**Background**

We run track inspection coaches and build our own test equipment. Before an inspection beam goes under a coach, we need to shake it in the laboratory as the coach would, above rail samples that imitate track faults. We need an electric hexapod motion platform that carries an inspection beam, with a powered stage for a rail sample on each side. We will build ten rigs a year.

**Goals**

- Carry 150 kg including the beam, with the centre of mass up to 100 mm off the platform's axis.
- Heave 200 mm. From mid height, move 70 mm each way along and across the track, and turn 7° each way about all three axes, one axis at a time.
- Move at 200 mm/s in any direction.
- Shift each sample, up to 10 kg, by 140 mm across the track and 100 mm in height, at 100 mm/s, each side on its own.
- Let a leg be changed with the beam in place, and a worn motor cable without dismantling the rig.

**Constraints**

- The beam matches the coach: 1,450 × 200 mm, with a laser-and-camera box on each side, box centres 790 mm apart, and an inertial unit in the middle.
- Track gauge is 1,435 mm. Samples are 60 kg/m rail: 176 mm high, foot 150 mm, head 73 mm. They are swapped by hand.
- The rig stands on a concrete floor, in a closed laser cell with 3.2 × 2.0 m of floor.
- Parked, the beam's top is no higher than 1.1 m, so that it can be reached from the floor.
- Total mass is at most 650 kg, without payload beyond the beam.
- Motors run on 230 V, with 4.1 kW rated power in all. Drives and controller stand in a separate cabinet.
- A device independent of the motion controller must trip before the beam tips by 15°.

The designer's answer:

**What the legs must hold**

The payload of 150 kg and about 37 kg of platform and pedestal weigh 1,834 N. Parked, the legs lean 39° from upright, so each carries 1,834 / 6 / cos 39° = 393 N. A payload 100 mm off centre adds 147 N m. The leg pairs take this as couples on an arm of about 240 mm: 2/3 × 147 / cos 39° / 0.24 = about 525 N. The worst leg therefore holds about 0.92 kN standing level. Tilt, sway and acceleration come on top.

**Holding the beam on six legs**

1. *Leg layout.* The legs stand in three nearly parallel pairs, 280 mm apart at the foot and 250 mm at the head. Legs that spread to different platform corners would keep further from singular poses. But they would cross the gaps between their neighbours, and here each leg slides straight outward when it is changed. The price is that some mixes of strokes come close to a singular pose, so the controller must bound the motion.

2. *Stroke.* The legs run from 630 to 830 mm between ball centres. Level, this gives √(830² − 15² − 395²) − √(630² − 15² − 395²) = 239 mm of heave. At mid height, with the legs at 730 mm, the asked shifts and turns keep every leg between about 694 and 771 mm.

3. *Slanted joint seats.* The bought ball joints swing 45°. On flat seats a parked leg would use 39° of that and leave 6°, and the beam may tip further than that before a runaway is stopped. Seats cut at 36° put the joint's axis almost in line with the leg. A pin in each foot joint stops the leg from spinning and winding up its cables.

**A leg that pushes in line**

4. *Drive.* A 550 W servo turns a 16 × 5 ball screw directly. It gives 1.75 N m × 2π × 0.9 / 5 mm = 1.98 kN rated and 6.9 kN peak, taken as 1.95 and 6.85 kN, at 3,000 rpm × 5 mm = 250 mm/s. The 200 W motor of the stages would give 0.7 kN, which does not hold the level case. A motor beside the screw would shorten the leg, but needs a belt. The height limit leaves room for the motor in line. The 2 N m brake holds at least 2 × 2π / 5 mm = 2.5 kN.

5. *Load path.* Thrust runs from the rod through nut, screw and a preloaded 60° bearing pair into the bearing housing. A folded 3 mm steel stirrup then carries it round the motor to the foot. The stirrup butts against a step in the housing, so its screws do not carry the push. The C45 rod is weakest at its thread relief, 20 mm outside and 17 mm inside: 6,850 N / 87 mm² = 79 MPa. The ball joints are rated at 12 kN.

6. *Guiding.* A profile rail inside the barrel stops the nut from turning. A bronze bush steadies the chromed rod, and an acetal bush the screw's tip.

**A base that keeps its shape and hides the cables**

7. *Welded ring.* Six mitred S235 box beams form one ring. Separate feet on the floor plate would copy every error of the floor. The ring is faced and drilled after welding, so all six seats lie in one plane.

8. *Floor plate.* It is 12 mm thick, 1,400 mm square, grouted and held by eight concrete anchors. A 25 mm plate would need less help from the grout, but adds 1.4² × 0.013 × 7,850 = 200 kg and breaks the mass limit. Each stage stands on an aluminium board that laps the plate's edge.

9. *Cables.* Each axis ends in one keyed plug at the ring. A fixed harness runs inside the ring to a power inlet and two D-subs, so only the outer leads flex and wear.

**Keeping the optics true**

10. *Pedestal and beam.* A 180 mm aluminium pedestal lifts the beam so that the boxes hang beside it, above the head joints. The beam is milled from 50 mm plate. A welded beam could be lighter, but would need machining after welding to recover its box seats.

11. *Sensor boxes.* Laser and camera are dowelled to a bench, the bench through hangers to a flange, and the flange to the beam. The folded case is only a cover: once the box is off the beam, it comes away without disturbing them.

**Moving the rail samples**

12. *Two axes a side.* A traverse of 160 mm carries a lift of 120 mm. Both use the legs' screw and bearings with a 200 W motor: 0.64 N m × 2π × 0.9 / 5 mm = 0.72 kN. The lift moves about 13 kg, or 128 N, and has a brake.

13. *Loose samples.* They stand free on the tables for quick swapping. Reaching 100 mm/s in 0.2 s needs 0.5 m/s², a friction coefficient of only 0.05. But a sample that creeps or is bumped could fall on someone's foot, so an 8 mm aluminium frame on each table stands round the rail's foot; the sample is still lifted out by hand. Between the frame's front and the lift's saddle there are 170 mm, and 10 kg of rail is 10 / 60 = 0.167 m long. Shorter samples are set against the front.

**Stopping a runaway**

14. Every axis has two limit switches, with rubber buffers behind them. Leg switches cannot see a bad mix of strokes, so a tilt switch in the pedestal opens the stop circuit at 12°.

**Making ten a year**

- Plates: laser-cut, then drilled. Platform and adapter are ground on both faces.
- Housings, lanterns, carriages, pedestal and beam: milled from 6061, without tooling.
- Barrels and stage profiles: 6063 extrusions. A barrel's rail seat lies inside a 340 mm closed tube, where milling it from solid is impractical. Ten rigs use only about 20 m of barrel section, so one press run lasts for years.
- Joint seats, rods and bushes: turned.
- Buffers: cut from sheet.

**Assembly and service**

1. Weld, face, drill and coat the ring. Lay the harness through its hand holes while it stands on trestles.
2. Slide screw, nut, rod and rail into each barrel. Tighten the rail while running the rod, then the nut on the screw's axis.
3. Fit bearings, coupling, motor, front cap, stirrup and ball joints.
4. Clamp the platform on a stand inside the ring and fit the legs one at a time. Bolt the ring to the floor plate.
5. Add adapter, tilt switch, pedestal and the complete beam.
6. Build the stages, level them on their threaded posts, plug in and calibrate.

The same stand holds the platform, a little raised, while a leg is changed, so that the leg can shorten by the 18 mm that its two joints sit in their seats. Ball nuts are greased through plugged ports.

**Check against the brief**

- Payload 150 kg, 100 mm off centre: 0.92 kN of 1.95 kN when level. For the edge of the workspace, the leg forces with tilt, sway and acceleration are to be worked out before release, then tested.
- Heave: met, 239 mm.
- Shifts of 70 mm and turns of 7°: met in stroke, one axis at a time.
- 200 mm/s: met. No leg moves faster than a platform that shifts without turning, and the legs reach 250 mm/s.
- Sample travel, load and speed: met, 160 and 120 mm, 10 kg, 100 mm/s, each axis with its own motor and drive, so each side moves on its own.
- Gauge 1,435 mm: met. The samples' centres reach 826 mm from the rig's middle, and true gauge needs 1,435 / 2 + 73 / 2 = 754 mm. It thus lies about 72 mm from each traverse's outer end and 88 mm from its inner end. With each stage's lower plate bolted one hole, 65 mm, further in on its board, only about 7 mm would be left outward. The stage leads are about 65 mm longer for this. At true gauge, with the beam 120 mm above its parked height and the sample at mid lift, the railhead lies about 10° off the laser's centre line, so coverage is to be tested.
- Cable change: met, the power and encoder leads unplug at the motor, and at the ring in one plug with the limit switches' lead; that plug is opened and rewired to change a single lead. Leg change: to be tested, since a key has only 24 mm of room above the foot joint's screws.
- Beam length, width and box spacing: met, 1,450 × 200 and 790 mm; the lugs that hold the boxes widen the beam locally to 390 mm. The inertial unit sits in the middle, as asked.
- Cell: met, 2.78 × 1.66 m with the hanging cable.
- Height: met, 971 mm to the top of the beam's crown.
- Mass: estimated at 550 kg, to be weighed.
- Power: met, 6 × 550 + 4 × 200 = 4,100 W at 230 V. Drives and controller stand in a separate cabinet, whose three cables plug into the panel at the duct's end.
- Independent trip: set to 12°. The overshoot after it is to be tested.

Weak spots: the near-singular poses make safety depend on the controller's bounds and a second watch over them. With the platform parked, a fully raised sample reaches the level of the boxes' undersides, about 7 mm above the edge of their window hoods. A box also sinks by up to 495 × sin 8° = 69 mm when the beam tilts as far as the controller allows. The controller therefore blocks sway until the platform has risen 90 mm.

design.py (build123d, millimetres) builds the pieces and their assembly, and ends with product, the parts list, where each made piece names the folder of its shop programs. Its other words: bodies: what moves as one, the first standing still; joins: how the copies of a body hold; joints: a tree, each at 0 in the pose drawn; flexible: thin and springy; loops: pins that close a linkage; couples: gears, screws, belts and cables; cables: drawn only; order: each copy with the way it comes from, and how far; show: about six seconds of the product at work; beside: lies by the product; prop: only held or worked on; yearly: how many are made in a year; spec: the ratings, loads, sizes and flows of such a product; drives: what moves each axis; tools: tool points with their payload. Part 1 of 4:

FILE: design.py
"""Hexapod motion platform that carries a track inspection beam, with two rail stages."""

import math
from collections import defaultdict

from build123d import *


# ---------------------------------------------------------------- sizes

LEAD_IN = 0.5  # chamfer at bores and spigots

# Floor plate
FLOOR_SIZE, FLOOR_GRID, FLOOR_ROWS = 1400, 180, 8
FLOOR_T = 12
FLOOR_ANCHORS = [(x, y) for x in (-630, -270, 270, 630) for y in (-630, 630)]  # the plate is grouted, and held by the site's countersunk M12 concrete anchors

# Base ring and cable duct
BOX_W = 148
BOX_H, BOX_R, MITRE = 70, 3, 30
BASE_STOCK_H, BASE_STOCK_R, BOX_WALL, DUCT_WALL = 75, 6, 10, 3
BASE_FACED = (BASE_STOCK_H - BOX_H) / 2  # comes off the top and the sole once the ring is welded
DECK_T = BOX_WALL - BASE_FACED
SHORT_AT, LONG_AT = 545, 445  # centre of the ring to the middle of its beams
SHORT_L = 2 * (LONG_AT - SHORT_AT / 2) / math.cos(math.radians(MITRE))
LONG_L = 2 * (SHORT_AT - LONG_AT / 2) / math.cos(math.radians(MITRE))
BASE_TOP = FLOOR_T + BOX_H
SIDE_ANCHORS = [(270, -450), (450, -90)]
REAR_ANCHORS = [(x, 450) for x in (-270, -90, 90, 270)]
ANCHORS = REAR_ANCHORS + [(way * x, y) for way in (-1, 1) for x, y in SIDE_ANCHORS]
SIDE_PIN_HOLES, DUCT_PIN_HOLE, PIN_HOLE_D = [(-320, -38), (-200, -6), (-80, 8)], (0, 32), 9
SLEEVE_D, SLEEVE_HOLE, SLEEVE_BORE = 24, 24.2, 14
HAND_HOLE, HAND_HOLE_Y = (130, 80), -5  # in the ring's sole, where the floor plate closes them
FOOT_HAND_HOLES, SIDE_HAND_HOLES, REAR_HAND_HOLES = (-95, 95), (-105, 255), (-180, 180)
SOCKET_THREAD, SOCKET_REAR, LEG_ENTRIES, STAGE_ENTRIES = 25, 14, (-45, 45), (215, 260)  # M25x1.5
AXIS_PLUG_THREAD, AXIS_PLUG_AT, AXIS_PLUG_GRIP, AXIS_PLUG_L = 23, 7, 10, 49  # M23x1
SIGNAL_THREAD, SIGNAL_PLUG_AT = 16, 6  # M16x1.5
DUCT_Y = 338
DUCT_END, DUCT_HEAD_L = -1480, 148
DUCT_WINDOW, DUCT_WINDOW_R, GUARD_T = (150, 46), 10, 1.5
DUCT_FLANGE_W, DUCT_FLANGE_T, PANEL_T, PANEL_H = 190, 8, 5, 76
PANEL_SCREWS = [(x, y) for x in (-85, 85) for y in (-26, 26)]
INLET_Y, INLET_CUTOUT, INLET_FLANGE, INLET_REAR = -12, (86, 35), 5, 20  # rectangular connector size 16B
INLET_SCREWS = [(x, y) for x in (-51.5, 51.5) for y in (-16, 16)]
D_SUBS = {"Encoder socket": (-28, 61.1, 15.4), "Signal inlet": (40, 33.3, 12.5)}  # D-sub shells 5 and 2: x, pitch of the holes, height
D_SUB_Y, D_SUB_FLANGE, D_SUB_REAR = 23, 1, 10
ACCESS_AT, ACCESS_L, ACCESS_W, ACCESS_LAP, EARTH_AT = DUCT_HEAD_L / 2, 110, 130, 15, 56  # from the duct's end
ACCESS_SCREWS = [(way * (ACCESS_L + ACCESS_LAP) / 2, y) for way in (-1, 1) for y in (-50, 0, 50)]
NUT_M5_H, TOOTHED_T, TERMINAL_T = 4.7, 0.6, 0.8  # on the earth stud
BOARD_L, BOARD_W, BOARD_R, BOARD_T, BOARD_SPACER, BOARD_X = 120, 60, 2, 1.6, 25, DUCT_END + 95  # the motor cables pass under it
BOARD_HOLES = [(x, y) for x in (-55, 55) for y in (-25, 25)]
BOARD_INPUTS = [(x, y) for y in (21, 4) for x in (-38, -19, 0, 19, 38)]
BOARD_TILT_INPUT, BOARD_OUTPUT = (38, -14), (0, -21)

# Ball joints and their seats
FOOT_X, FOOT_Y, HEAD_X, HEAD_Y = 140, 530, 125, 135
SEAT_D, SEAT_TILT, SEAT_L, JOINT_FLANGE, JOINT_PCD = 56, 36, 33, 7, 45
JOINT_BODY, JOINT_BODY_L, BALL_D, STUD_L = 32, 9, 25, 28
JOINT_LIP, JOINT_PIN_D, JOINT_PIN_IN = 4, 4, 3
SEAT_SCREWS, SEAT_DOWEL = [(-13, -8), (13, -8)], (0, 10)
BALL_UP = (SEAT_L + JOINT_FLANGE) * math.cos(math.radians(SEAT_TILT))
BALL_IN = (SEAT_L + JOINT_FLANGE) * math.sin(math.radians(SEAT_TILT))

# Drive end of all ten axes, measured from the motor's flange; 60 mm servo flange, DIN 69051 nut
MOTOR_W, MOTOR_FLANGE, MOTOR_PILOT, MOTOR_PCD, SHAFT_D, SHAFT_L = 60, 7, 50, 70, 14, 30
LEG_MOTOR_L, LIFT_MOTOR_L, TRAVERSE_MOTOR_L, MOTOR_BEVEL = 135, 90, 75, 17.5
PLUG_X, PLUG_Y, PLUG_FROM, PLUG_L = 9, -43, 26, 42
BOLT_AT = MOTOR_PCD / 2 * math.cos(math.radians(45))
COUPLING_AT, COUPLING_L, COUPLING_D, JOURNAL_END = 10, 36, 32, 32
CLAMP_SCREW_X, CLAMP_SCREWS = 11, (5, COUPLING_L - 5)  # each hub's screw lies across its slit, beside the bore
BEARING_AT, BEARING_W, BEARING_D, JOURNAL_D, LOCKNUT_W = 58, 20, 32, 12, 8
RING_THREAD, RING_NOSE, RING_BORE, RING_PINS, DRIVE_L = 36, 3, 18, 13.5, 91
RING_THREAD_L, RING_RELIEF, RING_NOSE_D, PILOT_DEEP = 11, 2, (31.5, 27), 4
SCREW_D, SCREW_LEAD, TIP_D = 16, 5, 10
NUT_D, NUT_L, NUT_FLANGE_D, NUT_FLANGE_T, NUT_PCD = 28, 32, 48, 10, 38
NUT_FLOAT = 0.5  # each nut finds the screw's axis before it is screwed fast
NUT_FLAT, GREASE_PORT_D = 20, 8  # the nut's nipple is greased through a plugged port
RAIL_SEAT_STOCK = 0.5  # the seat of a guide rail stands so much above the wall beside it, and is extruded as much higher again
NUT_AT, NUT_SEAT_L = NUT_PCD / 2 * math.cos(math.radians(45)), NUT_L + 0.5
BUFFER_D, BUFFER_BORE, BUFFER_T = 28, 17, 10  # 90 Shore A: a leg at full speed and rated thrust squeezes it 5 mm
LEG_OVERRUN, UNIT_OVERRUN, SWITCH_PAST = 6, 4, 2  # from the end of a stroke to its buffer, and to where its switch opens
SLOT_W, SLOT_INSIDE, SLOT_DEEP, SLOT_LIP = 5.2, 6.5, 6, 1.4  # T-slot for cylinder switches
SWITCH_L, SWITCH_H, SWITCH_REACH = 28, 5.5, 10  # a switch opens when the magnet comes within its reach, and is slid to suit

# Leg, measured from the centre of the lower ball; +y is the face with the row of screws
LEG_SHUT, LEG_W, LEG_R, LEG_TWIST = 630, 68, 3, 33
LEG_STROKE = 200
FOOT_T, STIRRUP_T, STIRRUP_HOLE = 15, 3, 6
MOTOR_AT, STIRRUP_END, STIRRUP_SCREWS_AT, STIRRUP_SCREW_X = 181, 208, 191, 14
BARREL_AT, BARREL_L, CAP_T = 248, 340, 8
CAVITY_W, CAVITY_H, CAVITY_D, REGISTER_D, REGISTER_L, REGISTER_PLAY = 41, 59, 50, 52, 4, 0.04
HOUSING_BOSS, TIE_HOLE = 46, 5.8
SLOT_AT, LINE_AT, BAND_LINES = 16, 20, (-7, 0, 7)
RAIL_SCREWS_AT, RAIL_PITCH, RAIL_SCREWS, RAIL_HEAD_DEPTH = 298, 40, 8, 2.2
LEG_RAIL_AT, LEG_RAIL_L, LEG_RAIL, LEG_GUIDE_H, LEG_BLOCK_THREAD = 288, 295, (24, 8.5), 14, 3.6  # MGW12
LEG_SEAT_W = LEG_RAIL[0] + 2
LEG_NUT_AT = MOTOR_AT + DRIVE_L + BUFFER_T + LEG_OVERRUN
LEG_GREASE_AT = LEG_NUT_AT + NUT_FLANGE_T / 2  # over the nipple when the leg is shut
CARRIER_AT = LEG_NUT_AT + NUT_FLANGE_T
CARRIER_L, CARRIER_W, CARRIER_H, LEG_BLOCK_L, MAGNET_AT, MAGNET_Y = 66, 39, 40, 46, 24, -14
CARRIER_SEAT, CARRIER_GRIP = CAVITY_H / 2 - LEG_GUIDE_H, 32
LEG_BLOCK_HOLES = [(x, z) for x in (-14, 14) for z in (-7.5, 7.5)]
ROD_D, ROD_PLAY, ROD_BORE, ROD_THREAD, ROD_THREAD_L = 25, 0.1, 17, 22, 20
ROD_END_D, ROD_END_T, ROD_END_THREAD, ROD_END_L, ROD_END_FLATS = 24, 4, 18, 18, 22
ROD_AT = CARRIER_AT + CARRIER_L
ROD_L = LEG_SHUT - STUD_L - ROD_END_T - ROD_AT
BUSH_D, BUSH_BORE, BUSH_PRESS, BUSH_L, CAP_BOSS_D, ROD_BUFFER_T = 30, 25.2, 0.08, 13, 38, 5  # the rail guides the rod, the bush steadies it
WIPER_D, WIPER_T, WIPER_LIP, WIPER_PRESS = 33, 5, 24.2, 0.2
TIP_AT, TIP_L, TIP_BUSH_D = 550, 11, 16.7

# Platform and pedestal
RISE = math.sqrt(LEG_SHUT**2 - (FOOT_X - HEAD_X) ** 2 - (FOOT_Y - HEAD_Y) ** 2)
PLATFORM_Z = BASE_TOP + 2 * BALL_UP + RISE
PLATFORM_D, PLATFORM_STOCK, ADAPTER_STOCK, SCREW_PITCH, ADAPTER_SCREW_Y = 410, 12, 8, 44, 184
GROUND = 0.2  # comes off each face of both plates; faces that bear stay bare
PLATFORM_T, ADAPTER_T = PLATFORM_STOCK - 2 * GROUND, ADAPTER_STOCK - 2 * GROUND
PLATFORM_BORE = 100
LOCATORS = [(143, 0), (-143, 42)]  # one lies aside, so that pedestal and beam fit one way round only
LOCATOR_D, LOCATOR_LAND, LOCATOR_NOSE, LOCATOR_TIP, LOCATOR_DEEP = 8, 2.5, 10, 5, 12
LOCATOR_SHANK, LOCATOR_PRESS, COLLAR_D, COLLAR_H, COLLAR_HOLE = 10, 0.015, 12, 7, 12.5  # each collar is sunk as deep as the adapter is thick
PLATFORM_GRIP = PLATFORM_T - 8.2  # plate under the heads of the seats' screws
TILT_X, TILT_L, TILT_W, TILT_H, TILT_EAR_T = -91, 56, 40, 26, 4  # the tilt switch, inside the pedestal
TILT_SCREWS = [(x, y) for x in (-18, 18) for y in (-25, 25)]
PLUG_ANGLES = (-90, -85)
PEDESTAL_L, PEDESTAL_W, PEDESTAL_H, PEDESTAL_R, PEDESTAL_FLANGE = 336, 210, 180, 25, 8
PEDESTAL_BAYS, PEDESTAL_BAY_DEEP, PEDESTAL_SCREW_Y = [(-122, -72), (-60, 60), (72, 122)], 30, 92
PEDESTAL_CORE = (250, 120)
BEAM_SCREWS = [(x, y) for x in (-138, 138) for y in (-62, -22, 22, 62)]
ADAPTER_SCREWS = [(k * SCREW_PITCH, y) for k in (-1, 0, 1) for y in (-ADAPTER_SCREW_Y, ADAPTER_SCREW_Y)]
PEDESTAL_SCREWS = [(k * SCREW_PITCH, y) for k in range(-2, 3) for y in (-PEDESTAL_SCREW_Y, PEDESTAL_SCREW_Y)]
BEAM_Z = PLATFORM_Z + PLATFORM_T + ADAPTER_T + PEDESTAL_H

# Beam and crown
BEAM_L, BEAM_W, BEAM_T, BEAM_R, POCKET_R = 1450, 200, 50, 25, 12
SENSOR_X, LUG_L, LUG_OUT, LUG_T, RIB_T, RIB_FROM, RIB_SLOPE = 395, 210, 195, 18, 12, 110, 20
LUG_BOLT_Y, LUG_BOLTS, LUG_SCREWS = 180, (-78, 78), (-25, 25)
LUG_ROOT_Y, LUG_ROOT_SCREWS = 114, (-64, -44, 44, 64)
END_HOLES, END_HOLE_D = [(x, y) for x in (585, 645, 703) for y in (-78, 78)], 14
END_POCKET_L, END_POCKET_W, END_POCKET_FLOOR = 28, 116, 7
GROOVES, GROOVE_W, GROOVE_L, GROOVE_DEEP = (575, 600, 625, 650, 675), 8, 124, 1
CROWN_W, CROWN_H, CROWN_FLAT, CROWN_SLOPE, CROWN_TOE, CROWN_WALL = 180, 84, 160, 12, 2, 14
CROWN_END = CROWN_FLAT + (CROWN_H - CROWN_TOE) / math.tan(math.radians(CROWN_SLOPE))
CROWN_MID_BAY, CROWN_BAYS = 152, [(168, 305), (321, 488)]
BEAM_BAY_DEEP, BEAM_HEAD_DEPTH, CROWN_HEAD_DEPTH, GLAND_WELL, GLAND_Y = 35, 13, 12, 70, 16
CROWN_SCREWS = [(x, y) for x in (-400, -160, 160, 400) for y in (-83, 83)]
RIM_HOLES = [(x, y) for x in (-100, -33, 33, 100) for y in (-83, 83)]
COVER_L, COVER_T, COVER_FROM = 154, 2, 2
COVER_SCREWS = [(x, y) for x in (10, 144) for y in (-83, 83)]
CLIP_AT = (-5, 45)
IMU_L, IMU_W, IMU_H = 160, 85, 76
IMU_SCREWS = [(x, y) for x in (-90, 90) for y in (-32, 32)]

# Sensor boxes, measured from the middle of the flange's top; +x is outward
FLANGE_L, FLANGE_W, FLANGE_T = 208, 384, 20
CASE_W, CASE_L, CASE_H, CASE_IN_BEVEL, CASE_OUT_BEVEL, END_T = 186, 320, 175, 50, 40, 8
CASE_WALL, CASE_BEND_R = 8, 12  # folded plate, so its four long edges are round
CASE_BOTTOM = -FLANGE_T - CASE_H
CASE_EDGE = (CASE_W - CASE_WALL) / 2
CASE_SCREWS = [(x, y) for x in (-CASE_EDGE, CASE_EDGE) for y in (-130, 0, 130)]
CASE_PORTS = [(x, -28) for x in (-CASE_EDGE, CASE_EDGE)] + [(x, CASE_BOTTOM + CASE_WALL / 2) for x in (-28, 38)]
BOX_DOWELS, BOX_DOWEL_DEEP = [(0, -176), (0, 164)], 8  # between flange and beam
FIN_GROOVES, FIN_GROOVE_W = [-42 - 11 * k for k in range(9)], 4
WINDOWS, WINDOW_L, WINDOW_W, HOOD_L, HOOD_W, HOOD_T, HOOD_SCREW = (-95, 30), 64, 26, 100, 48, 14, 43
GLASS_L, GLASS_W, GLASS_T, GLASS_PLAY = 72, 34, 2, 0.3
HATCH_Y, HATCH_Z, HATCH_L, HATCH_H, HATCH_T, HATCH_HOLE = 114, -84, 84, 88, 5, (54, 60)
FIN_DEEP, HATCH_R, HATCH_PLAY = 2, 5, 0.5
HATCH_SCREWS = [(y, z) for y in (-34, 34) for z in (-36, -12, 12, 36)]
BENCH_L, BENCH_W, BENCH_T, BENCH_BACK, BENCH_SCREWS, BENCH_DOWELS = 280, 66, 10, 82, (-13, 13), (-26, 26)
OPTIC_W, OPTIC_REAR, OPTIC_HOLES, OPTIC_DOWELS, CAMERA_YAW = 32, 24, (-16, 16), (-10, 10), 25
LASER_Y = -117  # the plane of both laser lines: the middle of the long rail sample on its table
HANGER_W, HANGER_H, HANGER_T, HANGER_SCREWS, SMALL_DOWEL_DEEP = 80, 145, 10, (-28, 28), 7
HANGER_Y = (BENCH_L + HANGER_T) / 2
VENT_Y = -50

# Stage units, measured from the motor's flange; y = 0 is the screw's axis
UNIT_W, UNIT_BASE, UNIT_WALL_TOP, UNIT_TOP = 82, -50, 18, 32
UNIT_FLOOR, UNIT_WALL = 12, 8
UNIT_PORTS = [(x, y) for x in (-35, 35) for y in (-44, 11)]
UNIT_DOWELS, UNIT_DOWEL_DEEP, UNIT_SEAT_W = [(-22, -44), (22, -44)], 7, 48
UNIT_SHOULDER_H = 2.5  # the guide rail's reference edge lies against this shoulder, parallel to the screw
UNIT_GREASE_AT = 245
TRAVERSE_STROKE, LIFT_STROKE, UNIT_SPARE = 160, 120, 120
LANTERN_CAP, LANTERN_WINDOW, END_CAP_T = 20, (36, 10, 52), 25
UNIT_COVER_W, UNIT_COVER_T, UNIT_COVER_LAP, UNIT_COVER_SCREW_X = 70, 6, 20, 18
UNIT_COVER_FLAT, UNIT_COVER_SLOPE = 52, 25
UNIT_RAIL, UNIT_GUIDE_H, UNIT_BLOCK_L, UNIT_BLOCK_THREAD, UNIT_RAIL_HOLE_X = (42, 9.5), 16, 74, 4.2, 11.5  # MGW15
UNIT_BLOCK_HOLES = [(x, z) for x in (-22.5, 22.5) for z in (-17.5, 17.5)]
TAIL_BEARING_D, TAIL_BEARING_W, TAIL_BEARING_AT, TAIL_BORE, TAIL_PLAY, HEAD_DEPTH = 26, 8, 9.5, 22, 0.02, 5.5  # 6000
TAIL_FLOAT = 0.5  # the tail bearing's outer ring slides in its seat, between the cap's shoulder and the plug's skirt
TAIL_PLUG_D, TAIL_PLUG_RECESS = 36, (37, 2.5)
TAIL_PLUG_L = END_CAP_T - TAIL_PLUG_RECESS[1] - TAIL_BEARING_AT - TAIL_BEARING_W - TAIL_FLOAT
CIRCLIP_D = 9.6  # DIN 471 groove
SADDLE_AT = DRIVE_L + BUFFER_T
CARRIAGE_AT = SADDLE_AT + UNIT_OVERRUN
CARRIAGE_L, CARRIAGE_W, WING_W, WING_PLAY, WING_Y, CARRIAGE_TOP = 82, 58, 76, 0.12, 19, 31
CARRIAGE_SEAT, CARRIAGE_GRIP = UNIT_BASE + UNIT_FLOOR + UNIT_GUIDE_H, 46.3
UNIT_SWITCH_Y, UNIT_MOUNT_X, UNIT_MOUNT_IN = -10, 20, 45
SADDLE_L, SADDLE_W, SADDLE_TOP, SADDLE_ROOF, SADDLE_SCREW_Y, SADDLE_SCREWS = 100, 88, 54, 39, 26, (13, 77)
LIFT_OFFSET = -(UNIT_PORTS[0][1] + UNIT_PORTS[1][1]) / 2
TABLE_SCREWS = (-16, 0, 16)

# Stages, right-hand side
BREADBOARD_FROM, BREADBOARD_L, BREADBOARD_W, BREADBOARD_T, BREADBOARD_Y = 605, 650, 410, 26, -270
BREADBOARD_PITCH, BREADBOARD_FIRST = (65, 60), 630
PLATE_FROM, PLATE_L, PLATE_W, PLATE_Y, LOWER_T, UPPER_T = 621, 416, 180, -266, 12, 10
PLATE_BOLTS = [(x, y) for x in (695, 890) for y in (-330, -210)]  # in these holes true gauge lies near the middle of the traverse
POSTS, POST_L = [(640, -340), (640, -265), (1017, -340), (1017, -195)], 310
UPPER_TOP, TRAVERSE_X, TRAVERSE_Y = FLOOR_T + 195, 1051, -285
TRAVERSE_SET = {1: 0, -1: 5}
TABLE_L, TABLE_W, TABLE_T, TABLE_OUT = 245, 185, 10, 44
TABLE_HOLES = [(x, y) for x in (-185, -125, -65, 25) for y in (25, 95, 165)]
SAMPLE_STOP_T, SAMPLE_STOP_LIP, SAMPLE_PLAY = 8, 12, 2
SAMPLE_STOP_SCREWS = [(-185, 25), (-185, 165), (25, 95), (25, 165)]  # in the table's holes

# Rail samples, 60 kg/m section
RAIL_H, RAIL_FOOT, RAIL_HEAD, RAIL_WEB = 176, 150, 73, 16.5
LONG_SAMPLE_L, SHORT_SAMPLE_L, LONG_SAMPLE_AT, SHORT_SAMPLE_AT = 145, 90, (528, -585), (848, 190)

# At work the platform stands so high over its parked place
WORKING_HEIGHT = 120

# Cable ties
TIE_D, TIE_W, TIE_T = 16.4, 4, 1

# ---------------------------------------------------------------- holes

X, Y, Z = Vector(1, 0, 0), Vector(0, 1, 0), Vector(0, 0, 1)
PITCH = {3: 0.5, 4: 0.7, 5: 0.8, 6: 1, 8: 1.25, 10: 1.5, 12: 1.75}
CLEARANCE = {3: 3.4, 4: 4.5, 5: 5.5, 6: 6.6, 8: 9, 10: 11, 12: 13.5}
COUNTERBORE = {3: 6.5, 4: 8, 5: 10, 6: 11, 8: 15, 12: 20}
COUNTERSINK = 2.24  # ISO 10642 head over thread size
LOW = (Align.CENTER, Align.CENTER, Align.MIN)
HIGH = (Align.CENTER, Align.CENTER, Align.MAX)
HOLES = []  # the hole table of the piece that was built last


def level(points, z):
    return [(x, y, z) for x, y in points]


def corners(half, z):
    return [(x, y, z) for x in (-half, half) for y in (-half, half)]


def sink(points, way, steps, mouth=0.0):
    """Cuts round steps (diameter, depth) into a face that looks along way; mouth is a 90 degree countersink's diameter."""
    with Locations(*[Plane(p, z_dir=way) for p in points]):
        for d, depth in steps:
            Cylinder(d / 2, depth, align=HIGH, mode=Mode.SUBTRACT)
        if mouth:
            Cone(steps[0][0] / 2, mouth / 2, (mouth - steps[0][0]) / 2, align=HIGH, mode=Mode.SUBTRACT)


def listed(kind, points, way, **sizes):
    HOLES.append({"kind": kind, "at": [Vector(p) for p in points], "way": Vector(way), **sizes})


def drilled(points, way, d, depth, through=True):
    sink(points, way, [(d, depth)])
    listed("drill", points, way, d=d, depth=depth, through=through)


def tapped(points, way, d, depth, through=False, pitch=None, cored=False):
    """cored: the stock already has the core hole."""
    pitch = pitch or PITCH[d]
    core = round(d - pitch + 0.01, 1) if pitch > 1.2 else d - pitch
    drill_depth = depth if through else depth + math.ceil(2.5 * pitch)
    sink(points, way, [(d, depth)] if through or cored else [(d, depth), (core, drill_depth)])
    listed("tap", points, way, d=d, pitch=pitch, depth=depth, core=core, drill_depth=drill_depth, through=through, cored=cored)


def reamed(points, way, d, depth, through=False):
    drill_depth, mouth = depth if through else depth + 0.5, d + 2 * LEAD_IN
    sink(points, way, [(d, depth)] if through else [(d, depth), (d - 0.2, drill_depth)], mouth)
    listed("ream", points, way, d=d, depth=depth, core=d - 0.2, drill_depth=drill_depth, through=through, countersink=mouth)


def counterbored(points, way, screw, depth, head_depth):
    sink(points, way, [(CLEARANCE[screw], depth), (COUNTERBORE[screw], head_depth)])
    listed("drill", points, way, d=CLEARANCE[screw], depth=depth, through=True, counterbore=(COUNTERBORE[screw], head_depth))


def countersunk(points, way, screw, depth):
    sink(points, way, [(CLEARANCE[screw], depth)], COUNTERSINK * screw)
    listed("drill", points, way, d=CLEARANCE[screw], depth=depth, through=True, countersink=COUNTERSINK * screw)


def doweled(points, way, d, depth, through=False):
    """A reamed hole at the first point, and at the second a slot that points to it and takes up the error of their distance."""
    reamed(points[:1], way, d, depth, through)
    with BuildSketch(Plane(points[1], x_dir=Vector(points[1]) - Vector(points[0]), z_dir=way)) as slot:
        SlotOverall(d + 2, d + 0.02)
    extrude(slot.sketch, -depth, mode=Mode.SUBTRACT)


def bore(at, way, d, depth, lead_in=True):
    sink([at], way, [(d, depth)], d + 2 * LEAD_IN if lead_in else 0)


def disc(d, start, end, mode=Mode.ADD):
    """A round about Z from one height to another."""
    with Locations((0, 0, min(start, end))):
        Cylinder(d / 2, abs(end - start), align=LOW, mode=mode)


def block(x, y, z, mode=Mode.ADD):
    with Locations((min(x), min(y), min(z))):
        Box(abs(x[1] - x[0]), abs(y[1] - y[0]), abs(z[1] - z[0]), align=(Align.MIN,) * 3, mode=mode)


def rounded(plane, u, v, radius):
    """A sketch of a rectangle with round corners, between the limits u and v."""
    with BuildSketch(plane) as sketch:
        with Locations((sum(u) / 2, sum(v) / 2)):
            RectangleRounded(abs(u[1] - u[0]), abs(v[1] - v[0]), radius)
    return sketch.sketch


def centred(plane, length, width, radius):
    return rounded(plane, (-length / 2, length / 2), (-width / 2, width / 2), radius)


def outline(plane, points):
    """A sketch through corners (u, v) or (u, v, radius)."""
    with BuildSketch(plane) as sketch:
        with BuildLine():
            Polyline([p[:2] for p in points], close=True)
        make_face()
        for p in points:
            if len(p) == 3:
                fillet(sketch.vertices().sort_by_distance((p[0], p[1], 0))[0], p[2])
    return sketch.sketch


def symmetric(half):
    """Both halves of an outline whose right half is given."""
    return half + [(-p[0], *p[1:]) for p in reversed(half) if p[0]]


def turned(points):
    """Adds the round whose half section runs through (diameter, z)."""
    revolve(outline(Plane.XZ, [(d / 2, z) for d, z in points]), Axis.Z)


def thread(male, d, start, end, pitch=None):
    return {"male": male, "d": d, "pitch": pitch or PITCH[d], "from": list(start), "to": list(end)}


# ---------------------------------------------------------------- base

FLOOR_HOLES = [p for p in (((i - 3.5) * FLOOR_GRID, (j - 3.5) * FLOOR_GRID) for i in range(FLOOR_ROWS) for j in range(FLOOR_ROWS)) if p not in FLOOR_ANCHORS]
FOOT_SOLES = [Pos(x, SHORT_AT - FOOT_Y - BALL_IN, BOX_H) for x in (-FOOT_X, FOOT_X)]
DUCT_OFFSET = (DUCT_Y - (SHORT_AT + BOX_W / 2) / 2) / math.cos(math.radians(MITRE))
DUCT_START = -(SHORT_AT + BOX_W / 2 - DUCT_Y / 2) / math.cos(math.radians(MITRE))
DUCT_L = DUCT_START - DUCT_END


def on(place, point):
    return (place * Pos(*point)).position


def on_long_beam(angle, points):
    return [tuple(on((Rot(0, 0, angle) * Pos(0, -LONG_AT)).inverse(), (x, y, 0)))[:2] for x, y in points]


def make_floor_plate():
    with BuildPart() as plate:
        extrude(rounded(Plane.XY, (-FLOOR_SIZE / 2, FLOOR_SIZE / 2), (-FLOOR_SIZE / 2, FLOOR_SIZE / 2), 6), FLOOR_T)
        tapped(level(FLOOR_HOLES, FLOOR_T), Z, 12, FLOOR_T, through=True)
        countersunk(level(FLOOR_ANCHORS, FLOOR_T), Z, 12, FLOOR_T)
    return plate.part


def duct_section():
    with BuildSketch(Plane.YZ) as section:
        with Locations((0, BOX_H / 2)):
            RectangleRounded(BOX_W, BOX_H, BOX_R)
            Rectangle(BOX_W - 2 * DUCT_WALL, BOX_H - 2 * DUCT_WALL, mode=Mode.SUBTRACT)
    return section.sketch


def base_section():
    with BuildSketch(Plane.YZ) as section:
        with Locations((0, BOX_H / 2)):
            RectangleRounded(BOX_W, BASE_STOCK_H, BASE_STOCK_R)
            Rectangle(BOX_W - 2 * BOX_WALL, BOX_H - 2 * DECK_T, mode=Mode.SUBTRACT)
            Rectangle(2 * BOX_W, BOX_H, mode=Mode.INTERSECT)
    return section.sketch


def hand_hole(x):
    """Lets a hand lay the harness past the mitres, wire the sockets and set the seats' screws."""
    return centred(Plane((x, HAND_HOLE_Y, 0)), *HAND_HOLE, 15)


def mitred_beam(length, hand_holes):
    """Adds a side of the ring; -y is outward."""
    extrude(base_section(), length, both=True)
    for way in (-1, 1):
        cut = Plane((way * length / 2, 0, 0), z_dir=(way * X).rotate(Axis.Z, way * MITRE))
        split(bisect_by=cut, keep=Keep.BOTTOM)
    for x in hand_holes:
        extrude(hand_hole(x), DECK_T, mode=Mode.SUBTRACT)


def make_foot_beam():
    with BuildPart() as beam:
        mitred_beam(SHORT_L, FOOT_HAND_HOLES)
        drilled([on(sole, (*p, 0)) for sole in FOOT_SOLES for p in SEAT_SCREWS], Z, CLEARANCE[8], DECK_T)
        reamed([on(sole, (*SEAT_DOWEL, 0)) for sole in FOOT_SOLES], Z, 6, DECK_T, through=True)
        tapped([(x, BOX_W / 2, BOX_H / 2) for x in LEG_ENTRIES], Y, SOCKET_THREAD, BOX_WALL, through=True, pitch=1.5)
    return beam.part


DUCT_WINDOW_PLANE = Plane((-DUCT_OFFSET, -BOX_W / 2, BOX_H / 2), x_dir=X, z_dir=Y)


def make_duct_beam():
    with BuildPart() as beam:
        add(make_foot_beam())
        extrude(centred(DUCT_WINDOW_PLANE, *DUCT_WINDOW, DUCT_WINDOW_R), BOX_WALL, mode=Mode.SUBTRACT)
        tapped([(0, BOX_W / 2, BOX_H / 2)], Y, SIGNAL_THREAD, BOX_WALL, through=True, pitch=1.5)
        drilled(level([DUCT_PIN_HOLE], BOX_H), Z, PIN_HOLE_D, DECK_T)
    return beam.part


def side_beam(hand):
    with BuildPart() as beam:
        mitred_beam(LONG_L, [hand * x for x in SIDE_HAND_HOLES])
        drilled([(hand * x, y, BOX_H) for x, y in on_long_beam(60, SIDE_ANCHORS)], Z, SLEEVE_HOLE, BOX_H)
        drilled([(hand * x, y, BOX_H) for x, y in SIDE_PIN_HOLES], Z, PIN_HOLE_D, DECK_T)
        tapped([(hand * x, -BOX_W / 2, BOX_H / 2) for x in STAGE_ENTRIES], -Y, SOCKET_THREAD, BOX_WALL, through=True, pitch=1.5)
    return beam.part


def make_side_beam():
    return side_beam(1)


def make_left_side_beam():
    return side_beam(-1)


def make_rear_beam():
    with BuildPart() as beam:
        mitred_beam(LONG_L, REAR_HAND_HOLES)
        drilled(level(on_long_beam(180, REAR_ANCHORS), BOX_H), Z, SLEEVE_HOLE, BOX_H)
    return beam.part


def make_anchor_sleeve():
    """Takes the anchor nut's force past the beam's hollow; welded in solid, and drilled to the floor plate's grid afterwards"""
    with BuildPart() as sleeve:
        disc(SLEEVE_D, 0, BOX_H)
        drilled([(0, 0, BOX_H)], Z, SLEEVE_BORE, BOX_H)
    return sleeve.part


def board_holes(z):
    return [(BOARD_X - DUCT_END - y, x, z) for x, y in BOARD_HOLES]


def make_cable_duct():
    with BuildPart() as duct:
        extrude(Pos(DUCT_HEAD_L, 0) * duct_section(), DUCT_L)
        split(bisect_by=Plane((DUCT_L, 0, 0), z_dir=X.rotate(Axis.Z, -MITRE)), keep=Keep.BOTTOM)
    return duct.part


def make_duct_head():
    """The duct's last length, which holds the limit board and the earth stud."""
    with BuildPart() as duct:
        extrude(duct_section(), DUCT_HEAD_L)
        drilled(board_holes(0), -Z, CLEARANCE[3], DUCT_WALL)
        access = rounded(Plane.XY.offset(BOX_H), (ACCESS_AT - ACCESS_L / 2, ACCESS_AT + ACCESS_L / 2), (-ACCESS_W / 2, ACCESS_W / 2), 8)
        extrude(access, -DUCT_WALL, mode=Mode.SUBTRACT)
        tapped([(ACCESS_AT + x, y, BOX_H) for x, y in ACCESS_SCREWS], Z, 3, DUCT_WALL, through=True)
        drilled([(EARTH_AT, BOX_W / 2, BOX_H / 2)], Y, CLEARANCE[5], DUCT_WALL)
    return duct.part


def make_duct_cover():
    """Over the limit board and the earth stud."""
    half_l, half_w = ACCESS_L / 2 + ACCESS_LAP, BOX_W / 2 - BOX_R
    with BuildPart() as cover:
        extrude(rounded(Plane.XY, (-half_l, half_l), (-half_w, half_w), 4), DUCT_WALL)
        drilled(level(ACCESS_SCREWS, DUCT_WALL), Z, CLEARANCE[3], DUCT_WALL)
    return cover.part


def make_duct_flange():
    """Frames the duct's end and stands on the floor."""
    with BuildPart() as flange:
        extrude(rounded(Plane.XY, (-DUCT_FLANGE_W / 2, DUCT_FLANGE_W / 2), (-BOX_H / 2 - FLOOR_T, BOX_H / 2 + 8), 4), DUCT_FLANGE_T)
        half_w, half_h = BOX_W / 2 - DUCT_WALL, BOX_H / 2 - DUCT_WALL
        extrude(rounded(Plane.XY, (-half_w, half_w), (-half_h, half_h), 3), DUCT_FLANGE_T, mode=Mode.SUBTRACT)
        tapped(level(PANEL_SCREWS, DUCT_FLANGE_T), Z, 5, DUCT_FLANGE_T, through=True)
    return flange.part


JACK_POSTS = [(x + way * pitch / 2, D_SUB_Y) for x, pitch, _ in D_SUBS.values() for way in (-1, 1)]


def make_connector_panel():
    with BuildPart() as panel:
        extrude(rounded(Plane.XY, (-DUCT_FLANGE_W / 2, DUCT_FLANGE_W / 2), (-PANEL_H / 2, PANEL_H / 2), 4), PANEL_T)
        drilled(level(PANEL_SCREWS, PANEL_T), Z, CLEARANCE[5], PANEL_T)
        extrude(centred(Plane((0, INLET_Y, 0)), *INLET_CUTOUT, 2), PANEL_T, mode=Mode.SUBTRACT)
        tapped([(x, INLET_Y + y, PANEL_T) for x, y in INLET_SCREWS], Z, 4, PANEL_T, through=True)
        for x, pitch, height in D_SUBS.values():
            extrude(centred(Plane((x, D_SUB_Y, 0)), pitch - 5.5, height - 1.5, 3), PANEL_T, mode=Mode.SUBTRACT)
        drilled(level(JACK_POSTS, PANEL_T), Z, 3.2, PANEL_T)
    return panel.part


def make_limit_board():
    with BuildPart() as board:
        extrude(rounded(Plane.XY, (-BOARD_L / 2, BOARD_L / 2), (-BOARD_W / 2, BOARD_W / 2), BOARD_R), BOARD_T)
        drilled(level(BOARD_HOLES, BOARD_T), Z, 3.2, BOARD_T)
    return board.part


SEAT_FACE = Rot(-SEAT_TILT, 0, 0) * Pos(0, 0, SEAT_L)
SOLE = SEAT_FACE.inverse()
JOINT_AT = JOINT_PCD / 2 * math.cos(math.radians(45))


def make_joint_seat():
    """Built along its own axis, with the face that takes the ball joint at z = 0."""
    sole = Plane(SOLE)
    with BuildPart() as seat:
        disc(SEAT_D, -SEAT_L - SEAT_D / 2, 0)
        split(bisect_by=sole)
        bore((0, 0, 0), Z, JOINT_BODY, JOINT_BODY_L + 1)
        tapped(corners(JOINT_AT, 0), Z, 4, 11)
        tapped([on(SOLE, (*p, 0)) for p in SEAT_SCREWS], -sole.z_dir, 8, 15)
        reamed([on(SOLE, (*SEAT_DOWEL, 0))], -sole.z_dir, 6, 8)
    return seat.part


# ---------------------------------------------------------------- pieces that all axes share


def bearing_bores():
    """Cuts the motor's pilot, the coupling's room, the bearing seat and the ring's thread."""
    bore((0, 0, 0), -Z, MOTOR_PILOT, PILOT_DEEP)
    disc(COUPLING_D + 4, 0, BEARING_AT - 5, Mode.SUBTRACT)
    disc(BEARING_D - 4, 0, BEARING_AT, Mode.SUBTRACT)
    disc(RING_THREAD, DRIVE_L - RING_THREAD_L, DRIVE_L, Mode.SUBTRACT)
    disc(RING_THREAD - 1.5, BEARING_AT + BEARING_W - 1.5, DRIVE_L, Mode.SUBTRACT)
    bore((0, 0, BEARING_AT + BEARING_W - 1.5), Z, BEARING_D, BEARING_W - 1.5)


RING_L = DRIVE_L - BEARING_AT - BEARING_W


def make_bearing_ring():
    """Its nose, at z = 0, presses the outer rings of the thrust bearings."""
    nose_out, nose_in = RING_NOSE_D
    with BuildPart() as ring:
        turned([(nose_in, 0), (nose_out, 0), (nose_out, RING_NOSE), (RING_THREAD - 2, RING_NOSE), (RING_THREAD, RING_NOSE + 1),
                (RING_THREAD, RING_L), (RING_BORE, RING_L), (RING_BORE, RING_RELIEF), (nose_in, RING_RELIEF)])
        drilled([(x, 0, RING_L) for x in (-RING_PINS, RING_PINS)], Z, 3, 5, through=False)  # pin spanner
    return ring.part


def make_screw_buffer():
    with BuildPart() as buffer:
        disc(BUFFER_D, 0, BUFFER_T)
        disc(BUFFER_BORE, 0, BUFFER_T, Mode.SUBTRACT)
    return buffer.part


# ---------------------------------------------------------------- leg

STIRRUP_IN = LEG_W / 2 - STIRRUP_T
STIRRUP_SCREW_WAYS = [(X, Y), (Y, X), (-X, Y)]


def stirrup_screws(way, across, reach, z):
    return [way * reach + across * s * STIRRUP_SCREW_X + Z * z for s in (-1, 1)]


def inside_stirrup(plane):
    return outline(plane, symmetric([(STIRRUP_IN, -LEG_W / 2, LEG_R), (STIRRUP_IN, STIRRUP_IN, STIRRUP_T + 0.5)]))


def make_stirrup():
    """Carries the leg's load past the motor to the foot."""
    half = LEG_W / 2
    with BuildPart() as stirrup:
        section = [(half, -half), (half, half, 2 * STIRRUP_T), (-half, half, 2 * STIRRUP_T), (-half, -half),
                   (-STIRRUP_IN, -half), (-STIRRUP_IN, STIRRUP_IN, STIRRUP_T), (STIRRUP_IN, STIRRUP_IN, STIRRUP_T), (STIRRUP_IN, -half)]
        extrude(outline(Plane.XY, section), STIRRUP_END - STUD_L, dir=Z)
        for way, across in STIRRUP_SCREW_WAYS:
            drilled(stirrup_screws(way, across, half, STIRRUP_SCREWS_AT - STUD_L), way, STIRRUP_HOLE, STIRRUP_T)
    return stirrup.part


def make_leg_foot():
    with BuildPart() as foot:
        extrude(inside_stirrup(Plane.XY), FOOT_T, dir=Z)
        tapped([(0, 0, FOOT_T)], Z, 12, FOOT_T, through=True)
    return foot.part


def leg_square(z):
    return rounded(Plane.XY.offset(z), (-LEG_W / 2, LEG_W / 2), (-LEG_W / 2, LEG_W / 2), LEG_R)


def register(z, way):
    """Adds the spigot that centres a piece in the barrel."""
    d, end = REGISTER_D - REGISTER_PLAY, z + way * (REGISTER_L - 0.5)
    turned([(0, z), (d, z), (d, end - way * LEAD_IN), (d - 2 * LEAD_IN, end), (0, end)])


HOUSING_STEP, HOUSING_L = STIRRUP_END - MOTOR_AT, BARREL_AT - MOTOR_AT


def make_bearing_housing():
    with BuildPart() as housing:
        extrude(inside_stirrup(Plane.XY), HOUSING_STEP, dir=Z)
        extrude(leg_square(HOUSING_STEP), HOUSING_L - HOUSING_STEP)
        register(HOUSING_L, 1)
        disc(HOUSING_BOSS, HOUSING_L, DRIVE_L)
        bearing_bores()
        drilled(corners(BOLT_AT, 0), -Z, TIE_HOLE, HOUSING_L)
        for way, across in STIRRUP_SCREW_WAYS:
            tapped(stirrup_screws(way, across, STIRRUP_IN, STIRRUP_SCREWS_AT - MOTOR_AT), way, 5, 9)
        drilled([(CLAMP_SCREW_X, -LEG_W / 2, COUPLING_AT + z) for z in CLAMP_SCREWS], -Y, 7, 25)  # for the key, in line with the coupling's screws
    return housing.part


def switch_slot(x, y):
    """The sketch of a T-slot in the side wall at x."""
    half = [(0, SLOT_W / 2), (SLOT_LIP, SLOT_W / 2), (SLOT_LIP, SLOT_INSIDE / 2), (SLOT_DEEP, SLOT_INSIDE / 2)]
    inward = -math.copysign(1, x)
    points = [(x + inward * u, y + way * v) for way in (1, -1) for u, v in half[::way]]
    return outline(Plane.XY, points if x > 0 else points[::-1])


def barrel_section(stock=0.0):
    """stock: what stands on the rail's seat."""
    with BuildSketch() as section:
        RectangleRounded(LEG_W, LEG_W, LEG_R)
        Rectangle(CAVITY_W, CAVITY_H + 2 * RAIL_SEAT_STOCK, mode=Mode.SUBTRACT)
        Circle(CAVITY_D / 2, mode=Mode.SUBTRACT)
        with Locations((0, CAVITY_H / 2 - stock)):
            Rectangle(LEG_SEAT_W, 2, align=(Align.CENTER, Align.MIN))
        add([switch_slot(x, y) for x in (-LEG_W / 2, LEG_W / 2) for y in (-SLOT_AT, SLOT_AT)], mode=Mode.SUBTRACT)
        with GridLocations(2 * LINE_AT, LEG_W, 2, 2):
            Rectangle(3, 2, mode=Mode.SUBTRACT)
        with Locations([(x, y) for x in (-LEG_W / 2, LEG_W / 2) for y in BAND_LINES]):
            Rectangle(1, 1.5, mode=Mode.SUBTRACT)
    return section.sketch


RAIL_SCREW_ROW = [RAIL_SCREWS_AT + k * RAIL_PITCH for k in range(RAIL_SCREWS)]


def make_barrel():
    """The rail's seat is broached, and both registers are bored from it."""
    with BuildPart() as barrel:
        extrude(barrel_section(), BARREL_L)
        for z, way in ((0, -Z), (BARREL_L, Z)):
            bore((0, 0, z), way, REGISTER_D, REGISTER_L)
            tapped(corners(BOLT_AT, z), way, 5, 19)
        counterbored([(0, LEG_W / 2, z - BARREL_AT) for z in RAIL_SCREW_ROW], Y, 4, (LEG_W - CAVITY_H) / 2, RAIL_HEAD_DEPTH)
        drilled([(0, -LEG_W / 2, LEG_GREASE_AT - BARREL_AT)], -Y, GREASE_PORT_D, (LEG_W - CAVITY_H) / 2)
    return barrel.part


LEG_BLOCK_AT = CARRIER_L - LEG_BLOCK_L / 2


def make_nut_carrier():
    with BuildPart() as carrier:
        extrude(rounded(Plane.XY, (-CARRIER_W / 2, CARRIER_W / 2), (-CARRIER_H / 2, CARRIER_H / 2), 2), CARRIER_L)
        block((-CARRIER_W, CARRIER_W), (CARRIER_SEAT, CARRIER_H), (CARRIER_L - LEG_BLOCK_L - 1, CARRIER_L), Mode.SUBTRACT)
        bore((0, 0, 0), -Z, NUT_D + NUT_FLOAT, NUT_SEAT_L)
        tapped([(0, 0, CARRIER_L)], Z, ROD_THREAD, CARRIER_L - NUT_SEAT_L, through=True, pitch=1.5)
        tapped(corners(NUT_AT, 0), -Z, 5, 12)
        counterbored([(x, -CARRIER_H / 2, LEG_BLOCK_AT + z) for x, z in LEG_BLOCK_HOLES], -Y, 3, CARRIER_H / 2 + CARRIER_SEAT, CARRIER_H / 2 + CARRIER_SEAT - CARRIER_GRIP)
        drilled([(-CARRIER_W / 2, MAGNET_Y, MAGNET_AT)], -X, 6.1, 3.2, through=False)
    return carrier.part


def make_rod():
    d = ROD_D - ROD_PLAY
    with BuildPart() as rod:
        turned([(ROD_BORE, -ROD_THREAD_L), (ROD_THREAD - 2, -ROD_THREAD_L), (ROD_THREAD, 1 - ROD_THREAD_L), (ROD_THREAD, -3), (ROD_THREAD - 2, -3),
                (ROD_THREAD - 2, 0), (d, 0), (d, ROD_L - LEAD_IN), (d - 2 * LEAD_IN, ROD_L), (ROD_BORE, ROD_L)])
        tapped([(0, 0, ROD_L)], Z, ROD_END_THREAD, ROD_END_L + 2, pitch=1, cored=True)
    return rod.part


def make_rod_end():
    d, m = ROD_END_D, ROD_END_THREAD
    with BuildPart() as end:
        turned([(0, -ROD_END_L), (m - 1.6, -ROD_END_L), (m, 0.8 - ROD_END_L), (m, -2), (m - 1.6, -2), (m - 1.6, 0), (d, 0), (d, ROD_END_T), (0, ROD_END_T)])
        for way in (-1, 1):
            block((way * ROD_END_FLATS / 2, way * d), (-d, d), (0, ROD_END_T), Mode.SUBTRACT)
        tapped([(0, 0, ROD_END_T)], Z, 12, ROD_END_T + ROD_END_L, through=True)
    return end.part


def make_front_cap():
    with BuildPart() as cap:
        extrude(leg_square(0), CAP_T)
        register(0, -1)
        disc(CAP_BOSS_D, -BUSH_L, 0)
        disc(ROD_D + 1, -BUSH_L, CAP_T, Mode.SUBTRACT)
        bore((0, 0, -BUSH_L), -Z, BUSH_D, BUSH_L)
        bore((0, 0, CAP_T), Z, WIPER_D, WIPER_T)
        countersunk(corners(BOLT_AT, CAP_T), Z, 5, CAP_T)
    return cap.part


def make_guide_bush():
    d, c = BUSH_D + BUSH_PRESS, LEAD_IN
    with BuildPart() as bush:
        turned([(BUSH_BORE, 0), (d, 0), (d, BUSH_L - c), (d - 2 * c, BUSH_L), (BUSH_BORE + 2 * c, BUSH_L), (BUSH_BORE, BUSH_L - c)])
    return bush.part


def make_tip_bush():
    c = LEAD_IN
    with BuildPart() as bush:
        turned([(TIP_D, 0), (TIP_BUSH_D, 0), (TIP_BUSH_D, TIP_L - c), (TIP_BUSH_D - 2 * c, TIP_L), (TIP_D + 2 * c, TIP_L), (TIP_D, TIP_L - c)])
    return bush.part


def make_rod_buffer():
    with BuildPart() as buffer:
        disc(CAP_BOSS_D, 0, ROD_BUFFER_T)
        disc(ROD_D + 1, 0, ROD_BUFFER_T, Mode.SUBTRACT)
    return buffer.part


# ---------------------------------------------------------------- platform, beam and sensor boxes

HEAD_SOLES = [Rot(0, 0, a) * Pos(s * HEAD_X, BALL_IN - HEAD_Y) * Rot(180, 0, 0) for a in (0, 120, 240) for s in (-1, 1)]
PLUG_WAYS = [X.rotate(Axis.Z, a) for a in PLUG_ANGLES]


def make_platform():
    with BuildPart() as platform:
        disc(PLATFORM_D, 0, PLATFORM_T)
        disc(PLATFORM_BORE, 0, PLATFORM_T, Mode.SUBTRACT)
        counterbored([on(sole, (*p, -PLATFORM_T)) for sole in HEAD_SOLES for p in SEAT_SCREWS], Z, 8, PLATFORM_T, PLATFORM_T - PLATFORM_GRIP)
        reamed([on(sole, (*SEAT_DOWEL, -PLATFORM_T)) for sole in HEAD_SOLES], Z, 6, PLATFORM_T, through=True)
        reamed(level(LOCATORS, PLATFORM_T), Z, LOCATOR_D, PLATFORM_T, through=True)
        tapped(level(ADAPTER_SCREWS + PEDESTAL_SCREWS, PLATFORM_T), Z, 6, PLATFORM_T, through=True)
        for way in PLUG_WAYS:
            drilled([way * PLATFORM_D / 2 + Z * PLATFORM_T / 2], way, 6, 8, through=False)
    return platform.part


def make_adapter():
    """Covers the seats' screws and carries the tilt switch; the platform's locating pins pass through it."""
    with BuildPart() as adapter:
        disc(PLATFORM_D, 0, ADAPTER_T)
        disc(PLATFORM_BORE, 0, ADAPTER_T, Mode.SUBTRACT)
        drilled(level(ADAPTER_SCREWS + PEDESTAL_SCREWS, ADAPTER_T), Z, CLEARANCE[6], ADAPTER_T)
        drilled(level(LOCATORS, ADAPTER_T), Z, COLLAR_HOLE, ADAPTER_T)
        tapped([(TILT_X + x, y, ADAPTER_T) for x, y in TILT_SCREWS], Z, 4, ADAPTER_T, through=True)
    return adapter.part


def make_pedestal():
    with BuildPart() as pedestal:
        with BuildSketch():
            RectangleRounded(PEDESTAL_L, PEDESTAL_W, PEDESTAL_R)
            RectangleRounded(*PEDESTAL_CORE, 16, mode=Mode.SUBTRACT)
        extrude(amount=PEDESTAL_H)
        for way in (-1, 1):
            for bay in PEDESTAL_BAYS:
                sketch = rounded(Plane.XZ.offset(way * PEDESTAL_W / 2), bay, (PEDESTAL_FLANGE, PEDESTAL_H + 20), 8.5)
                extrude(sketch, -way * PEDESTAL_BAY_DEEP, mode=Mode.SUBTRACT)
        drilled(level(PEDESTAL_SCREWS, 0), -Z, CLEARANCE[6], PEDESTAL_FLANGE)
        tapped(level(BEAM_SCREWS, PEDESTAL_H), Z, 12, 22)
        drilled(level(LOCATORS, PEDESTAL_H), Z, COLLAR_HOLE, ADAPTER_T, through=False)
        reamed(level(LOCATORS, PEDESTAL_H - ADAPTER_T), Z, LOCATOR_D, LOCATOR_DEEP)
        doweled(level(LOCATORS, 0), -Z, LOCATOR_D, LOCATOR_DEEP)
    return pedestal.part


def both_ends(spans):
    return [(way * a, way * b) for way in (-1, 1) for a, b in spans]


def lug_points(xs, z, out=LUG_BOLT_Y):
    return [(way * SENSOR_X + x, y, z) for way in (-1, 1) for x in xs for y in (-out, out)]


def box_dowels(hand):
    """Where the dowels of the right (1) or the left (-1) sensor box enter the beam."""
    return [(hand * (SENSOR_X + x), hand * y, 0) for x, y in BOX_DOWELS]


BAY_Y = (CROWN_WALL - CROWN_W / 2, CROWN_W / 2 - CROWN_WALL)
LUG_BAYS = [(SENSOR_X - LUG_L / 2 + RIB_T, SENSOR_X - RIB_T / 2), (SENSOR_X + RIB_T / 2, SENSOR_X + LUG_L / 2 - RIB_T)]

def make_beam():
    side, inner, outer = BEAM_W / 2, SENSOR_X - LUG_L / 2, SENSOR_X + LUG_L / 2
    quarter = [(inner, side, 16), (inner, LUG_OUT, 4), (outer, LUG_OUT, 4), (outer, side, 16), (BEAM_L / 2, side, BEAM_R)]
    with BuildPart() as beam:
        extrude(outline(Plane.XY, symmetric([(x, -y, r) for x, y, r in quarter] + quarter[::-1])), BEAM_T, dir=Z)
        top = Plane.XY.offset(BEAM_T)
        for way in (-1, 1):
            for bay in both_ends(LUG_BAYS):
                extrude(rounded(top, bay, (way * (side + 4), way * (LUG_OUT + 20)), POCKET_R), LUG_T - BEAM_T, mode=Mode.SUBTRACT)
            drop = (LUG_OUT - RIB_FROM) * math.tan(math.radians(RIB_SLOPE))
            wedge = outline(Plane.YZ, [(way * RIB_FROM, BEAM_T), (way * LUG_OUT, BEAM_T), (way * LUG_OUT, BEAM_T - drop)])
            extrude(wedge, BEAM_L / 2, both=True, mode=Mode.SUBTRACT)
        for bay in both_ends([(BEAM_L / 2 - END_POCKET_L, BEAM_L / 2 + 20)]):
            extrude(rounded(top, bay, (-END_POCKET_W / 2, END_POCKET_W / 2), POCKET_R), END_POCKET_FLOOR - BEAM_T, mode=Mode.SUBTRACT)
        for bay in both_ends(CROWN_BAYS):
            extrude(rounded(top, bay, BAY_Y, POCKET_R), -BEAM_BAY_DEEP, mode=Mode.SUBTRACT)
        with Locations(top):
            with Locations([(way * SENSOR_X, 0) for way in (-1, 1)]):
                Cylinder(GLAND_WELL / 2, BEAM_T, align=HIGH, mode=Mode.SUBTRACT)
        with BuildSketch(top):
            with Locations([(way * x, 0) for way in (-1, 1) for x in GROOVES]):
                SlotOverall(GROOVE_L, GROOVE_W, rotation=90)
        extrude(amount=-GROOVE_DEEP, mode=Mode.SUBTRACT)
        drilled([(way * x, y, BEAM_T) for way in (-1, 1) for x, y in END_HOLES], Z, END_HOLE_D, BEAM_T)
        counterbored(level(BEAM_SCREWS, BEAM_T), Z, 12, BEAM_T, BEAM_HEAD_DEPTH)
        tapped(level(IMU_SCREWS, BEAM_T), Z, 6, 17)
        drilled(lug_points(LUG_BOLTS + LUG_SCREWS, 0), -Z, CLEARANCE[8], LUG_T)
        drilled(lug_points(LUG_ROOT_SCREWS, 0, LUG_ROOT_Y), -Z, CLEARANCE[5], LUG_T)
        counterbored(level(CROWN_SCREWS, 0), -Z, 6, BEAM_T, CROWN_HEAD_DEPTH)
        doweled(level(LOCATORS, 0), -Z, LOCATOR_D, LOCATOR_DEEP)
        for hand in (-1, 1):
            doweled(box_dowels(hand), -Z, 6, BOX_DOWEL_DEEP)
    return beam.part


COVER_PLACES = [Rot(0, 0, a) * Pos(CROWN_FLAT, 0, CROWN_H) * Rot(0, CROWN_SLOPE, 0) * Pos(COVER_FROM, 0) for a in (0, 180)]


def make_crown():
    with BuildPart() as crown:
        extrude(outline(Plane.XZ, symmetric([(CROWN_END, 0), (CROWN_END, CROWN_TOE), (CROWN_FLAT, CROWN_H)])), CROWN_W / 2, both=True)
        for bay in [(-CROWN_MID_BAY, CROWN_MID_BAY)] + both_ends(CROWN_BAYS):
            extrude(rounded(Plane.XY, bay, BAY_Y, POCKET_R), CROWN_H, mode=Mode.SUBTRACT)
        tapped(level(CROWN_SCREWS, 0), -Z, 6, 15)
        tapped(level(RIM_HOLES, CROWN_H), Z, 5, 10)
        for place in COVER_PLACES:
            tapped([on(place, (*p, 0)) for p in COVER_SCREWS], Plane(place).z_dir, 4, 9)
        tapped([(CLIP_AT[0], -CROWN_W / 2, CLIP_AT[1])], -Y, 4, 8)
    return crown.part


def make_crown_cover():
    with BuildPart() as cover:
        extrude(rounded(Plane.XY, (0, COVER_L), (-CROWN_W / 2, CROWN_W / 2), 2), COVER_T)
        drilled(level(COVER_SCREWS, COVER_T), Z, CLEARANCE[4], COVER_T)
    return cover.part


FLANGE_HANGER_SCREWS = [(x, y) for x in HANGER_SCREWS for y in (-HANGER_Y, HANGER_Y)]


def make_sensor_flange():
    """The datum of a box: it is dowelled to the beam, and the optics are dowelled to it."""
    with BuildPart() as flange:
        extrude(rounded(Plane.XY, (-FLANGE_L / 2, FLANGE_L / 2), (-FLANGE_W / 2, FLANGE_W / 2), 5), -FLANGE_T)
        rows = (-LUG_BOLT_Y, LUG_BOLT_Y)
        drilled([(x, y, 0) for x in LUG_BOLTS for y in rows], Z, CLEARANCE[8], FLANGE_T)
        tapped([(x, y, 0) for x in LUG_SCREWS for y in rows], Z, 8, FLANGE_T, through=True)
        tapped([(x, y, 0) for x in LUG_ROOT_SCREWS for y in (-LUG_ROOT_Y, LUG_ROOT_Y)], Z, 5, 14)
        countersunk(level(CASE_SCREWS + FLANGE_HANGER_SCREWS, 0), Z, 4, FLANGE_T)
        reamed(level(BOX_DOWELS, 0), Z, 6, BOX_DOWEL_DEEP)
        doweled([(0, y, -FLANGE_T) for y in (-HANGER_Y, HANGER_Y)], -Z, 4, SMALL_DOWEL_DEEP)
        tapped([(0, y, 0) for y in (-GLAND_Y, GLAND_Y)], Z, 16, FLANGE_T, through=True, pitch=1.5)
    return flange.part


def case_outline(inset=0.0):
    half, bottom, slant = CASE_W / 2 - inset, CASE_BOTTOM + inset, inset * (2 - math.sqrt(2))
    inner, outer, r = CASE_IN_BEVEL - slant, CASE_OUT_BEVEL - slant, CASE_BEND_R + CASE_WALL - inset
    return [(-half, -FLANGE_T), (-half, bottom + inner, r), (inner - half, bottom, r), (half - outer, bottom, r), (half, bottom + outer, r), (half, -FLANGE_T)]


def case_section():
    with BuildSketch() as section:
        add(outline(Plane.XY, case_outline()))
        add(outline(Plane.XY, case_outline(CASE_WALL)), mode=Mode.SUBTRACT)
        with Locations([(way * CASE_W / 2, z) for way in (-1, 1) for z in FIN_GROOVES]):
            Rectangle(2 * FIN_DEEP, FIN_GROOVE_W, mode=Mode.SUBTRACT)
    return section.sketch


AIM = Vector(1, 0, -1).normalized()
VENT_WAY = Vector(-1, 0, -1).normalized()


def window_place(y):
    """On the outer bevel: z looks at the rail, x runs along the case."""
    return Plane(((CASE_W - CASE_OUT_BEVEL) / 2, y, CASE_BOTTOM + CASE_OUT_BEVEL / 2), x_dir=Y, z_dir=AIM).location


def vent_point(hand):
    return Vector((CASE_IN_BEVEL - CASE_W) / 2, hand * VENT_Y, CASE_BOTTOM + CASE_IN_BEVEL / 2)


def hatch_place(hand):
    """On a flat at the fins' root, so that no groove runs under the hatch."""
    return Plane((CASE_W / 2 - FIN_DEEP, hand * HATCH_Y, HATCH_Z), x_dir=Y, z_dir=X).location


def hatch_seat(plane):
    return centred(plane, HATCH_L + 2 * HATCH_PLAY, HATCH_H + 2 * HATCH_PLAY, HATCH_R + HATCH_PLAY)
